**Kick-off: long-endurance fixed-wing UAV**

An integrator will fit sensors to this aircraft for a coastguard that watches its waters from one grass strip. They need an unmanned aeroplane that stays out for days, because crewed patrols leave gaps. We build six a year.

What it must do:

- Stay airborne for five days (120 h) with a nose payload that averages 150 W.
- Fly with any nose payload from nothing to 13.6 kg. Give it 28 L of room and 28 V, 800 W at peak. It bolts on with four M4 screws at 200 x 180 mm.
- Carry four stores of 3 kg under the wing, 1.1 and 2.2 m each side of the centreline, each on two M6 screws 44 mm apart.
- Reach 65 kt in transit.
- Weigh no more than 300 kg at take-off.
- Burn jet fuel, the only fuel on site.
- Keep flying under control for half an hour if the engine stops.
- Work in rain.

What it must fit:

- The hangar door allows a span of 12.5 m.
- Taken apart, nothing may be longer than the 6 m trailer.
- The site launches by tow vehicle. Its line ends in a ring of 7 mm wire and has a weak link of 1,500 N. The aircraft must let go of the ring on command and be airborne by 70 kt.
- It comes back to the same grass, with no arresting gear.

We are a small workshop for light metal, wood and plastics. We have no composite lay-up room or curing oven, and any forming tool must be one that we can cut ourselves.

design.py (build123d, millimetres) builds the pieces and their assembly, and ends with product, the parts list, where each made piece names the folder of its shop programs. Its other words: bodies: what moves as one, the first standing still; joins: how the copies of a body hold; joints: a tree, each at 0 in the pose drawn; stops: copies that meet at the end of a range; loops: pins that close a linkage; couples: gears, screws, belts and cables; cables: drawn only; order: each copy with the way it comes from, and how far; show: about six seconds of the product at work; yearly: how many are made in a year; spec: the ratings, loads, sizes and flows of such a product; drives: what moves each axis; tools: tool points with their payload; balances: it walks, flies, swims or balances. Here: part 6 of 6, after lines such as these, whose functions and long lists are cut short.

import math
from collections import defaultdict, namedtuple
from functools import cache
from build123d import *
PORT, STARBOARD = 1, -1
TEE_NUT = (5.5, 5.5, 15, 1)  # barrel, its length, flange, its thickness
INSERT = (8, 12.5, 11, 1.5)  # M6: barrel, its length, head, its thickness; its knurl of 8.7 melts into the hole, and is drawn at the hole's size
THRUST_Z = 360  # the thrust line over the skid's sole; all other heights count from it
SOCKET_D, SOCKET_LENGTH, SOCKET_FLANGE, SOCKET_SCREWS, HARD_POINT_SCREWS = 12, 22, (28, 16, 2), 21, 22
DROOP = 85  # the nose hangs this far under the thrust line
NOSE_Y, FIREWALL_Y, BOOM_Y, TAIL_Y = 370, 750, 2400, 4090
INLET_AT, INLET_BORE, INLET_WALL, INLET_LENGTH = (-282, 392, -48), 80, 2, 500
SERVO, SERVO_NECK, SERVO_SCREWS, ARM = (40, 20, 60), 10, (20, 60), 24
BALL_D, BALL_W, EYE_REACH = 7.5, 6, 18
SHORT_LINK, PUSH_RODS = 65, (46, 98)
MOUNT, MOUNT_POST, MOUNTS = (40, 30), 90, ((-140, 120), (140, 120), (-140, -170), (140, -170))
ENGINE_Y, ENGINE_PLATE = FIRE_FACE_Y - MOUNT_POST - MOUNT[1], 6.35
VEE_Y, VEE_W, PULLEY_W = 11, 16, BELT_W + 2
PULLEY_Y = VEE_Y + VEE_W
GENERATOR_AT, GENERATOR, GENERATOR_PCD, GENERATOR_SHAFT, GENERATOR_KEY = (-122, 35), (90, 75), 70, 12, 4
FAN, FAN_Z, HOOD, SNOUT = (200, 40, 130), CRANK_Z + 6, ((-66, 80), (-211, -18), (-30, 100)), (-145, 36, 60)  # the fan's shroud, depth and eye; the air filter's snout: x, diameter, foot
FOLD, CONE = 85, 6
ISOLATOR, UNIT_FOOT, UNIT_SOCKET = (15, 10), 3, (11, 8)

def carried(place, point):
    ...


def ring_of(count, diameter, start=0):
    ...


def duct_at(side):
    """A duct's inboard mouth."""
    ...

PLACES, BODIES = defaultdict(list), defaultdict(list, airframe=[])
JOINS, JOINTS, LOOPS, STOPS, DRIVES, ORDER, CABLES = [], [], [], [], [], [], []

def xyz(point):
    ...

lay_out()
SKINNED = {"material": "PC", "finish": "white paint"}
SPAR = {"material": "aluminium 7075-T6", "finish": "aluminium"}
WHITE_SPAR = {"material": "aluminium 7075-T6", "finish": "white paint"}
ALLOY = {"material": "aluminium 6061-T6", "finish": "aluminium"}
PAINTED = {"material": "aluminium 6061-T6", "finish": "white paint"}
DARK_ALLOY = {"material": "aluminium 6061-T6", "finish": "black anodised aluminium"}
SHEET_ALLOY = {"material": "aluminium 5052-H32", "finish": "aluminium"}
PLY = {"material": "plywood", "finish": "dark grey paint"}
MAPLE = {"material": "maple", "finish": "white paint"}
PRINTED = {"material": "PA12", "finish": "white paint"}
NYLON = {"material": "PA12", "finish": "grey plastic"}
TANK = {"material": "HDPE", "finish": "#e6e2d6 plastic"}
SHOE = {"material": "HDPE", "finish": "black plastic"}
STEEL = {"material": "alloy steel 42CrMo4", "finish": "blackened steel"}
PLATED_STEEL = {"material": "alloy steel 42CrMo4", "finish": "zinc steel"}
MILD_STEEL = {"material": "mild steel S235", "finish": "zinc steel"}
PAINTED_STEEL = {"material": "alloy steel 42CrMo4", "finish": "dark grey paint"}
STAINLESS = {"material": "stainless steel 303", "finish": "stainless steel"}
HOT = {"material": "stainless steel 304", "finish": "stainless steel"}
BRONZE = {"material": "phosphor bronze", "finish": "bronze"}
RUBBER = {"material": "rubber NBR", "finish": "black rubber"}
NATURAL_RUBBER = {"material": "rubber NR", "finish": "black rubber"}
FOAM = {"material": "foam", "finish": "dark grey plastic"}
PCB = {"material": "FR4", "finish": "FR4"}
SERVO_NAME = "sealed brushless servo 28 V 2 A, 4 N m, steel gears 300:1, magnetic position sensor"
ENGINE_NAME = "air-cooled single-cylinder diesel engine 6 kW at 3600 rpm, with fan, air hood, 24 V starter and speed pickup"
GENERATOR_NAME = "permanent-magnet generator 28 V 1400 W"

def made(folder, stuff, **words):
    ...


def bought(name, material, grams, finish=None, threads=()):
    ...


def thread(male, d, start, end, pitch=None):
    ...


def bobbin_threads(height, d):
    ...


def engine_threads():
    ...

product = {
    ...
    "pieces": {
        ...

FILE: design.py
        "Strut beam": made("strut_beam", SPAR),
        "Hard point": made("hard_point", ALLOY),
        "Joiner core": made("joiner_core", PLY),
        "Tip socket": made("tip_socket", PLY),
        "Wing pin": made("wing_pin", PLATED_STEEL),
        "Tip spar": made("tip_spar", SPAR),
        "Tip nose rib A": made("tip_nose_rib_a", PLY),
        "Tip rear rib A": made("tip_rear_rib_a", PLY),
        "Tip rear rib B": made("tip_rear_rib_b", PLY),
        "Wing tip cap port": made("wing_tip_cap_port", PRINTED),
        "Aileron servo frame port": made("aileron_servo_frame_port", NYLON),
        "Strut fairing port": made("strut_fairing_port", PRINTED),
        "Wing tip cap starboard": made("wing_tip_cap_starboard", PRINTED),
        "Aileron servo frame starboard": made("aileron_servo_frame_starboard", NYLON),
        "Strut fairing starboard": made("strut_fairing_starboard", PRINTED),
        "Tip skid": made("tip_skid", PRINTED),
        "Aileron skin": made("aileron_skin", SKINNED),
        "Aileron rib": made("aileron_rib", PLY),
        "Aileron horn": made("aileron_horn", PAINTED),
        "Aileron hinge rod": made("aileron_hinge_rod", STAINLESS),
        "Aileron spar": made("aileron_spar", SPAR),
        "Elevator skin": made("elevator_skin", SKINNED),
        "Elevator rib": made("elevator_rib", PLY),
        "Elevator horn": made("elevator_horn", PAINTED),
        "Elevator hinge rod": made("elevator_hinge_rod", STAINLESS),
        "Elevator spar": made("elevator_spar", SPAR),
        "Elevator servo frame": made("elevator_servo_frame", NYLON),
        "Rudder skin": made("rudder_skin", SKINNED),
        "Rudder rib": made("rudder_rib", PLY),
        "Rudder horn": made("rudder_horn", PAINTED),
        "Rudder hinge rod": made("rudder_hinge_rod", STAINLESS),
        "Rudder spar": made("rudder_spar", SPAR),
        "Rudder servo frame": made("rudder_servo_frame", NYLON),
        "Hinge bracket": made("hinge_bracket", SPAR),
        "Hinge bush": made("hinge_bush", BRONZE),
        "Servo cover": made("servo_cover", PAINTED),
        "Fin skin port": made("fin_skin_port", SKINNED),
        "Fin skin starboard": made("fin_skin_starboard", SKINNED),
        "Fin spar": made("fin_spar", SPAR),
        "Fin rib A": made("fin_rib_a", PLY),
        "Fin rib B": made("fin_rib_b", PLY),
        "Fin rib C": made("fin_rib_c", PLY),
        "Fin rib D": made("fin_rib_d", PLY),
        "Fin top rib": made("fin_top_rib", ALLOY),
        "Saddle": made("saddle", PRINTED),
        "Tailplane upper skin": made("tailplane_upper_skin", SKINNED),
        "Tailplane lower skin": made("tailplane_lower_skin", SKINNED),
        "Tailplane spar": made("tailplane_spar", SPAR),
        "Tailplane bar": made("tailplane_bar", ALLOY),
        "Tailplane spacer": made("tailplane_spacer", ALLOY),
        "Tailplane nose rib A": made("tailplane_nose_rib_a", PLY),
        "Tailplane rear rib A": made("tailplane_rear_rib_a", PLY),
        "Tailplane nose rib B": made("tailplane_nose_rib_b", PLY),
        "Tailplane rear rib B": made("tailplane_rear_rib_b", PLY),
        "Tailplane tip cap": made("tailplane_tip_cap", PRINTED),
        "Tail peg": made("tail_peg", PRINTED),
        "Strut post": made("strut_post", SPAR),
        "Nose cone": made("nose_cone", SKINNED),
        "Nose port cover": made("nose_port_cover", PRINTED),
        "Ballast seat": made("ballast_seat", NYLON),
        "Nose ballast": made("nose_ballast", MILD_STEEL),
        "Cowl port": made("cowl_port", SKINNED),
        "Front shell port": made("front_shell_port", SKINNED),
        "Rear shell port": made("rear_shell_port", SKINNED),
        "Belly panel port": made("belly_panel_port", SKINNED),
        "Cowl starboard": made("cowl_starboard", SKINNED),
        "Front shell starboard": made("front_shell_starboard", SKINNED),
        "Rear shell starboard": made("rear_shell_starboard", SKINNED),
        "Belly panel starboard": made("belly_panel_starboard", SKINNED),
        "Waist shell": made("waist_shell", SKINNED),
        "Bay roof": made("bay_roof", SKINNED),
        "Upper boom shell": made("upper_boom_shell", SKINNED),
        "Lower boom shell": made("lower_boom_shell", SKINNED),
        "Hatch": made("hatch", SKINNED),
        "Nut bar": made("nut_bar", ALLOY),
        "Air inlet": made("air_inlet", PRINTED),
        "Inlet tail": made("inlet_tail", PRINTED),
        "Air duct": made("air_duct", NYLON),
        "Outlet duct": made("outlet_duct", NYLON),
        "Fan duct": made("fan_duct", NYLON),
        "Fan seal": made("fan_seal", FOAM),
        "Nose frame": made("nose_frame", PLY),
        "Firewall": made("firewall", PLY),
        "Front bay frame": made("front_bay_frame", PLY),
        "Rear bay frame": made("rear_bay_frame", PLY),
        "Tank frame": made("tank_frame", PLY),
        "Pod end ring": made("pod_end_ring", PLY),
        "Boom front ring": made("boom_front_ring", PLY),
        "Boom ring": made("boom_ring", PLY),
        "Fire shield": made("fire_shield", HOT),
        "Gusset": made("gusset", SHEET_ALLOY),
        "Top longeron": made("top_longeron", PLY),
        "Front keel": made("front_keel", PLY),
        "Rear keel": made("rear_keel", PLY),
        "Boom tube": made("boom_tube", SPAR),
        "Front tank": made("front_tank", TANK),
        "Rear tank": made("rear_tank", TANK),
        "Tank pad": made("tank_pad", FOAM),
        "Tank ring": made("tank_ring", RUBBER),
        "Front skid gusset": made("front_skid_gusset", SPAR),
        "Rear skid gusset": made("rear_skid_gusset", SPAR),
        "Tow servo plate": made("tow_servo_plate", SHEET_ALLOY),
        "Skid cheek": made("skid_cheek", DARK_ALLOY),
        "Skid": made("skid", SHOE),
        "Nose skid": made("nose_skid", NYLON),
        "Tow hook": made("tow_hook", HOT),
        "Hook spacer": made("hook_spacer", BRONZE),
        "Engine bay truss port": made("engine_bay_truss_port", SHEET_ALLOY),
        "Engine bay truss starboard": made("engine_bay_truss_starboard", SHEET_ALLOY),
        "Avionics tray": made("avionics_tray", SHEET_ALLOY),
        "Nose plate": made("nose_plate", SHEET_ALLOY),
        "Antenna shelf": made("antenna_shelf", SHEET_ALLOY),
        "Power board": made("power_board", PCB),
        "Engine board": made("engine_board", PCB),
        "Adapter board": made("adapter_board", PCB),
        "Engine plate": made("engine_plate", SPAR),
        "Mount post": made("mount_post", ALLOY),
        "Mount backing": made("mount_backing", SHEET_ALLOY),
        "Exhaust pipe": made("exhaust_pipe", HOT),
        "Exhaust flange": made("exhaust_flange", HOT),
        "Exhaust stay": made("exhaust_stay", HOT),
        "Crank vee pulley": made("crank_vee_pulley", ALLOY),
        "Generator pulley": made("generator_pulley", ALLOY),
        "Crank pulley": made("crank_pulley", SPAR),
        "Belt guide": made("belt_guide", ALLOY),
        "Shaft pulley": made("shaft_pulley", SPAR),
        "Pulley axle": made("pulley_axle", STEEL),
        "Pulley spacer": made("pulley_spacer", STAINLESS),
        "Coupling disc": made("coupling_disc", NATURAL_RUBBER),
        "Shaft flange": made("shaft_flange", SPAR),
        "Drive shaft": made("drive_shaft", PAINTED_STEEL),
        "Propeller shaft": made("propeller_shaft", STEEL),
        "Steady sleeve": made("steady_sleeve", ALLOY),
        "Bearing carrier": made("bearing_carrier", RUBBER),
        "Carrier cheek": made("carrier_cheek", RUBBER),
        "Tail housing": made("tail_housing", ALLOY),
        "Outer bearing spacer": made("outer_bearing_spacer", ALLOY),
        "Inner bearing spacer": made("inner_bearing_spacer", STAINLESS),
        "Seal sleeve": made("seal_sleeve", STAINLESS),
        "Seal cap": made("seal_cap", PAINTED),
        "Propeller hub": made("propeller_hub", WHITE_SPAR),
        "Blade pin": made("blade_pin", STEEL),
        "Pin cap": made("pin_cap", PAINTED),
        "Blade bush": made("blade_bush", BRONZE),
        "Propeller blade": made("propeller_blade", MAPLE),
        "Cap screw M4x12": {"bought": "ISO4762 M4x12"},
        "Cap screw M4x16": {"bought": "ISO4762 M4x16"},
        "Cap screw M6x16": {"bought": "ISO4762 M6x16"},
        "Cap screw M6x20": {"bought": "ISO4762 M6x20"},
        "Cap screw M6x35": {"bought": "ISO4762 M6x35"},
        "Cap screw M6x50": {"bought": "ISO4762 M6x50"},
        "Cap screw M6x60": {"bought": "ISO4762 M6x60"},
        "Cap screw M8x16": {"bought": "ISO4762 M8x16"},
        "Cap screw M8x20": {"bought": "ISO4762 M8x20"},
        "Cap screw M8x35": {"bought": "ISO4762 M8x35"},
        "Button screw M3x6": {"bought": "ISO7380 M3x6"},
        "Button screw M3x12": {"bought": "ISO7380 M3x12"},
        "Button screw M3x16": {"bought": "ISO7380 M3x16"},
        "Button screw M4x6": {"bought": "ISO7380 M4x6"},
        "Button screw M4x8": {"bought": "ISO7380 M4x8"},
        "Button screw M4x16": {"bought": "ISO7380 M4x16"},
        "Button screw M4x30": {"bought": "ISO7380 M4x30"},
        "Button screw M6x10": {"bought": "ISO7380 M6x10"},
        "Button screw M8x20": {"bought": "ISO7380 M8x20"},
        "Cover screw": {"bought": "TAPPING 2.9x9.5"},
        "Lock nut M3": {"bought": "ISO10511 M3"},
        "Lock nut M6": {"bought": "ISO7040 M6"},
        "Lock nut M16": {"bought": "ISO7040 M16"},
        "Panel nut": {"bought": "ISO4035 M12x1"},
        "Washer M6": {"bought": "ISO7089 M6"},
        "Washer M16": {"bought": "ISO7089 M16"},
        "Wide washer M6": bought("washer ISO 7093 M6", "stainless steel 304", 3),
        "Wide washer M8": bought("washer ISO 7093 M8", "stainless steel 304", 6),
        "Clinch nut M4": {"bought": "CLINCH M4"},
        "Clinch nut M6": {"bought": "CLINCH M6"},
        "Tee nut": bought("tee nut M4 x 6", "mild steel S235", 2, "zinc steel", [thread(False, 4, (0, 0, TEE_NUT[3]), (0, 0, -TEE_NUT[1]))]),
        "Insert M6": bought("headed heat-set insert M6 x 14", "brass C360", 3, threads=[thread(False, 6, (0, 0, INSERT[3]), (0, 0, -INSERT[1]))]),
        "Standoff": {"bought": "STANDOFF M3x8"},
        "Drive pin": {"bought": "ISO2338 10x35"},
        "Locating pin": {"bought": "ISO2338 4x8"},
        "Stop pin": {"bought": "ISO2338 8x40"},
        "Spring pin": bought("slotted spring pin ISO 8752 5 x 26", "spring steel", 2.5),
        "Stop sleeve": bought("rubber sleeve for an 8 pin, 12 x 6", "rubber NBR", 0.5, "black rubber"),
        "Push rod": {"bought": f"ROD M3x{PUSH_RODS[0]}"},
        "Long push rod": {"bought": f"ROD M3x{PUSH_RODS[1]}"},
        "Pulley bearing inner": bought("sealed ball bearing 6004-2RS C3, 20 x 42 x 12", "bearing steel 100Cr6", 25),
        "Pulley bearing outer": bought("sealed ball bearing 6004-2RS C3, 20 x 42 x 12", "bearing steel 100Cr6", 44),
        "Tail bearing inner": bought("sealed ball bearing 6005-2RS C3, 25 x 47 x 12", "bearing steel 100Cr6", 30),
        "Tail bearing outer": bought("sealed ball bearing 6005-2RS C3, 25 x 47 x 12", "bearing steel 100Cr6", 50),
        "Steady bearing inner": bought("sealed ball bearing 6806-2RS, 30 x 42 x 7", "bearing steel 100Cr6", 10),
        "Steady bearing outer": bought("sealed ball bearing 6806-2RS, 30 x 42 x 7", "bearing steel 100Cr6", 16),
        "Lip seal": bought("shaft seal DIN 3760 32 x 45 x 7", "rubber NBR", 9, "black rubber"),
        "Crank key": bought("key DIN 6885 A 6 x 6 x 40", "steel C45", 11),
        "Generator key": bought("key DIN 6885 A 4 x 4 x 12", "steel C45", 1.5),
        "Hub key": bought("key DIN 6885 A 6 x 6 x 28", "steel C45", 8),
        "Engine mount": bought("rubber bobbin mount 40 x 30 M8", "rubber NR", 70, "black rubber", bobbin_threads(MOUNT[1], 8)),
        "Isolator": bought("rubber bobbin mount 15 x 10 M4", "rubber NR", 6, "black rubber", bobbin_threads(ISOLATOR[1], 4)),
        "Servo case": bought(SERVO_NAME, "aluminium 6061-T6", 140, "black anodised aluminium", [thread(False, 3, (0, SERVO[1] / 2, -z), (0, SERVO[1] / 2 - 7, -z)) for z in SERVO_SCREWS]),
        "Servo arm": bought(SERVO_NAME, "aluminium 7075-T6", 10),
        "Link socket": bought("ball link M3", "acetal (POM)", 1, "black plastic", [thread(False, 3, (EYE_REACH, 0, BALL_W / 2), (EYE_REACH - 11, 0, BALL_W / 2))]),
        "Link ball": bought("ball link M3", "brass C360", 1),
        "Engine": bought(ENGINE_NAME, "aluminium A380", 23000, "dark grey paint", engine_threads()),
        "Crankshaft": bought(ENGINE_NAME, "alloy steel 42CrMo4", 270, None, [thread(False, 8, (0, 0, PULLEY_Y + PULLEY_W - 0.5), (0, 0, PULLEY_Y + PULLEY_W - 20))]),
        "Fuel lever": bought(ENGINE_NAME, "mild steel S235", 13, "zinc steel"),
        "Generator": bought(GENERATOR_NAME, "mild steel S235", 2000, "black paint", [thread(False, 6, (x, y, -ENGINE_PLATE), (x, y, -ENGINE_PLATE - 14)) for x, y in ring_of(4, GENERATOR_PCD, 45)]),
        "Generator rotor": bought(GENERATOR_NAME, "steel C45", 110, None, [thread(False, 6, (0, 0, PULLEY_Y - 0.5), (0, 0, PULLEY_Y - 20))]),
        "Exhaust lagging": bought("glass-fibre exhaust lagging tape 550 C, with stainless ties", "fabric", 130, "#b8b0a0 paint"),
        "Toothed belt": bought("high-power toothed belt HTD 520-8M-30 with aramid cord, 12 kW on 24 teeth at 3600 rpm", "rubber CR", 90, "black rubber"),
        "Vee belt": bought("cogged vee belt XPZ 612", "rubber CR", 45, "black rubber"),
        "Autopilot": bought("autopilot 28 V 6 W with attitude, satellite position and air data sensors and a network switch", "aluminium 6061-T6", 320, "black anodised aluminium"),
        "Transponder": bought("mode S transponder with position broadcast 28 V 8 W", "aluminium 6061-T6", 110, "black anodised aluminium"),
        "Radio": bought("line-of-sight data radio 28 V 15 W", "aluminium 6061-T6", 190, "black anodised aluminium"),
        "Satellite modem": bought("satellite modem 28 V 10 W", "aluminium 6061-T6", 200, "black anodised aluminium"),
        "Height finder": bought("laser height finder 28 V 2 W", "aluminium 6061-T6", 70, "black anodised aluminium"),
        "Regulator": bought("three-phase rectifier and regulator 28 V 1400 W", "aluminium 6061-T6", 750, "black anodised aluminium"),
        "Fuel valve": bought("fuel shut-off valve 28 V 6 W, shut without current, with two joined inlets", "aluminium 6061-T6", 170, "black anodised aluminium"),
        "Fuel filter": bought("fuel filter with water trap and drain cock, 6 mm tails", "aluminium 6061-T6", 190, "black anodised aluminium"),
        "Fuel pump": bought("fuel lift pump 28 V 20 W", "aluminium 6061-T6", 280, "black anodised aluminium"),
        "Satellite antenna": bought("satellite and position antenna with a port for each", "aluminium 6061-T6", 130, "white plastic"),
        "Battery": bought("LiFePO4 battery 25.6 V 8 Ah with protection, thermistor and 60 A fuse", "ABS", 2300, "dark grey plastic"),
        "Payload socket": bought("flanged 8-way power and network socket 28 V 4 A", "brass C360", 16, "nickel"),
        "Stop switch": bought("sealed latching stop switch 28 V 5 A, M12", "aluminium 6061-T6", 18, "red plastic", [thread(True, SOCKET_D, (0, 0, 0), (0, 0, -26), 1)]),
        "Master switch": bought("push-pull master switch and circuit breaker 28 V 60 A, M12", "bakelite", 70, "black plastic", [thread(True, SOCKET_D, (0, 0, 0), (0, 0, 10), 1)]),
        "Belly aerial": bought("blade aerial with M12 stud", "PA6-GF30", 25, "white plastic", [thread(True, SOCKET_D, (0, 0, 0), (0, 0, -9), 1)]),
        "Filler cap": bought("flush vented fuel filler 40 mm with push-in neck, return tail and level sender", "aluminium 6061-T6", 60, "white paint"),
        "Filler grommet": bought("top-hat tank grommet for a 40 neck in a 46 hole", "rubber FKM", 12, "black rubber"),
        "Tray grommet": bought("open grommet for a 70 hole in 1.5 sheet", "rubber EPDM", 8, "black rubber"),
        "Tank outlet": bought("spin-weld tank outlet, 6 mm tail", "HDPE", 3, "black plastic"),
        "Tail plug": bought("4-way push-pull plug and socket 28 V 5 A", "aluminium 6061-T6", 10, "black anodised aluminium"),
        "Wing plug": bought("12-way push-pull plug and socket 28 V 5 A", "aluminium 6061-T6", 20, "black anodised aluminium"),
        "Port lamp": bought("red LED navigation lamp 28 V 2 W", "PC", 8, "#d8b0b0 plastic"),
        "Starboard lamp": bought("green LED navigation lamp 28 V 2 W", "PC", 8, "#b0d8b8 plastic"),
        "Pitot tube": bought("heated pitot-static probe with transducer 28 V 20 W", "aluminium 6061-T6", 60, "white paint"),
    },
    "bodies": BODIES,
    "joins": JOINS,  # screws without a lock nut are also set in medium thread locker
    "joints": JOINTS,
    "loops": LOOPS,
    "stops": STOPS,
    "couples": [
        {"follows": "crank", "drive": "propeller", "between": ["Crank pulley-1", "Shaft pulley-1"], "belt": "Toothed belt-1"},
        {"follows": "generator", "drive": "crank", "between": ["Generator pulley-1", "Crank vee pulley-1"], "belt": "Vee belt-1"},
    ],
    "drives": DRIVES,
    "tools": [{"on": "Nose frame-1", "at": [0, NOSE_Y / 2, THRUST_Z - DROOP / 2], "payload_kg": 13.6},
              *({"on": f"Hard point-{k}", "at": xyz(place.position), "payload_kg": 3} for k, place in enumerate(PLACES["Hard point"], 1))],
    # One bus, 28 V 50 A: the generator through its three-core lead and the regulator, and the battery through the master switch; the starter has its own lead.
    # No relay lies between the bus and the flight controls, and each load has its own fuse on the power board: the six servos (2 A) 3 A each, the autopilot two feeds of 2 A,
    # radio and pitot tube 2 A, each lamp, transponder, satellite modem and height finder 1 A, each wing's two sockets 4 A, and each adapter board (400 W) 20 A.
    # The feeds of both adapter boards pass a switch on the power board, which opens when no current comes from the regulator.
    # The engine board (5 A) is fed through the stop switch; it switches fuel valve, lift pump and the starter's solenoid, and reads the engine's and the tanks' sensors.
    # So the stop switch shuts the fuel off, and the master switch then cuts everything else.
    # The autopilot commands servos and engine board on an RS-485 pair; each loom branches from it through resistors, so that a short in one leaves the others working.
    "cables": CABLES,
    "order": ORDER,
    "show": [
        {"move": {"tow release": 100, "fuel lever": 60}, "seconds": 0.8},
        {"move": {"propeller": 540, "port aileron": -20, "starboard aileron": 15, "rudder": 25, "elevator": -20, "tow release": 0}, "seconds": 1.5, "steady": True},
        {"move": {"propeller": 1080, "port aileron": 15, "starboard aileron": -20, "rudder": -25, "elevator": 20}, "seconds": 1.5, "steady": True},
        {"move": {"propeller": 1440, "port aileron": 0, "starboard aileron": 0, "rudder": 0, "elevator": 0, "fuel lever": 0}, "seconds": 1.2},
        {"move": {"upper blade": FOLD, "lower blade": FOLD}, "seconds": 1},
    ],
    "spec": {"size": [10970, 4210, None], "grams": 105000, "volts": 28,
             "flows": [{"of": "air", "in": xyz(Vector(INLET_AT) + (0, 5, THRUST_Z)), "out": xyz((0, NOSE_Y + 35, THRUST_Z + FAN_Z)), "bore": 20},  # to the fan's eye, and from the hood
                       {"of": "air", "in": xyz(carried(duct_at(PORT), (-10, 0, THRUST_Z))), "out": xyz(carried(duct_at(PORT), (180, 0, THRUST_Z))), "bore": 50}]},
}
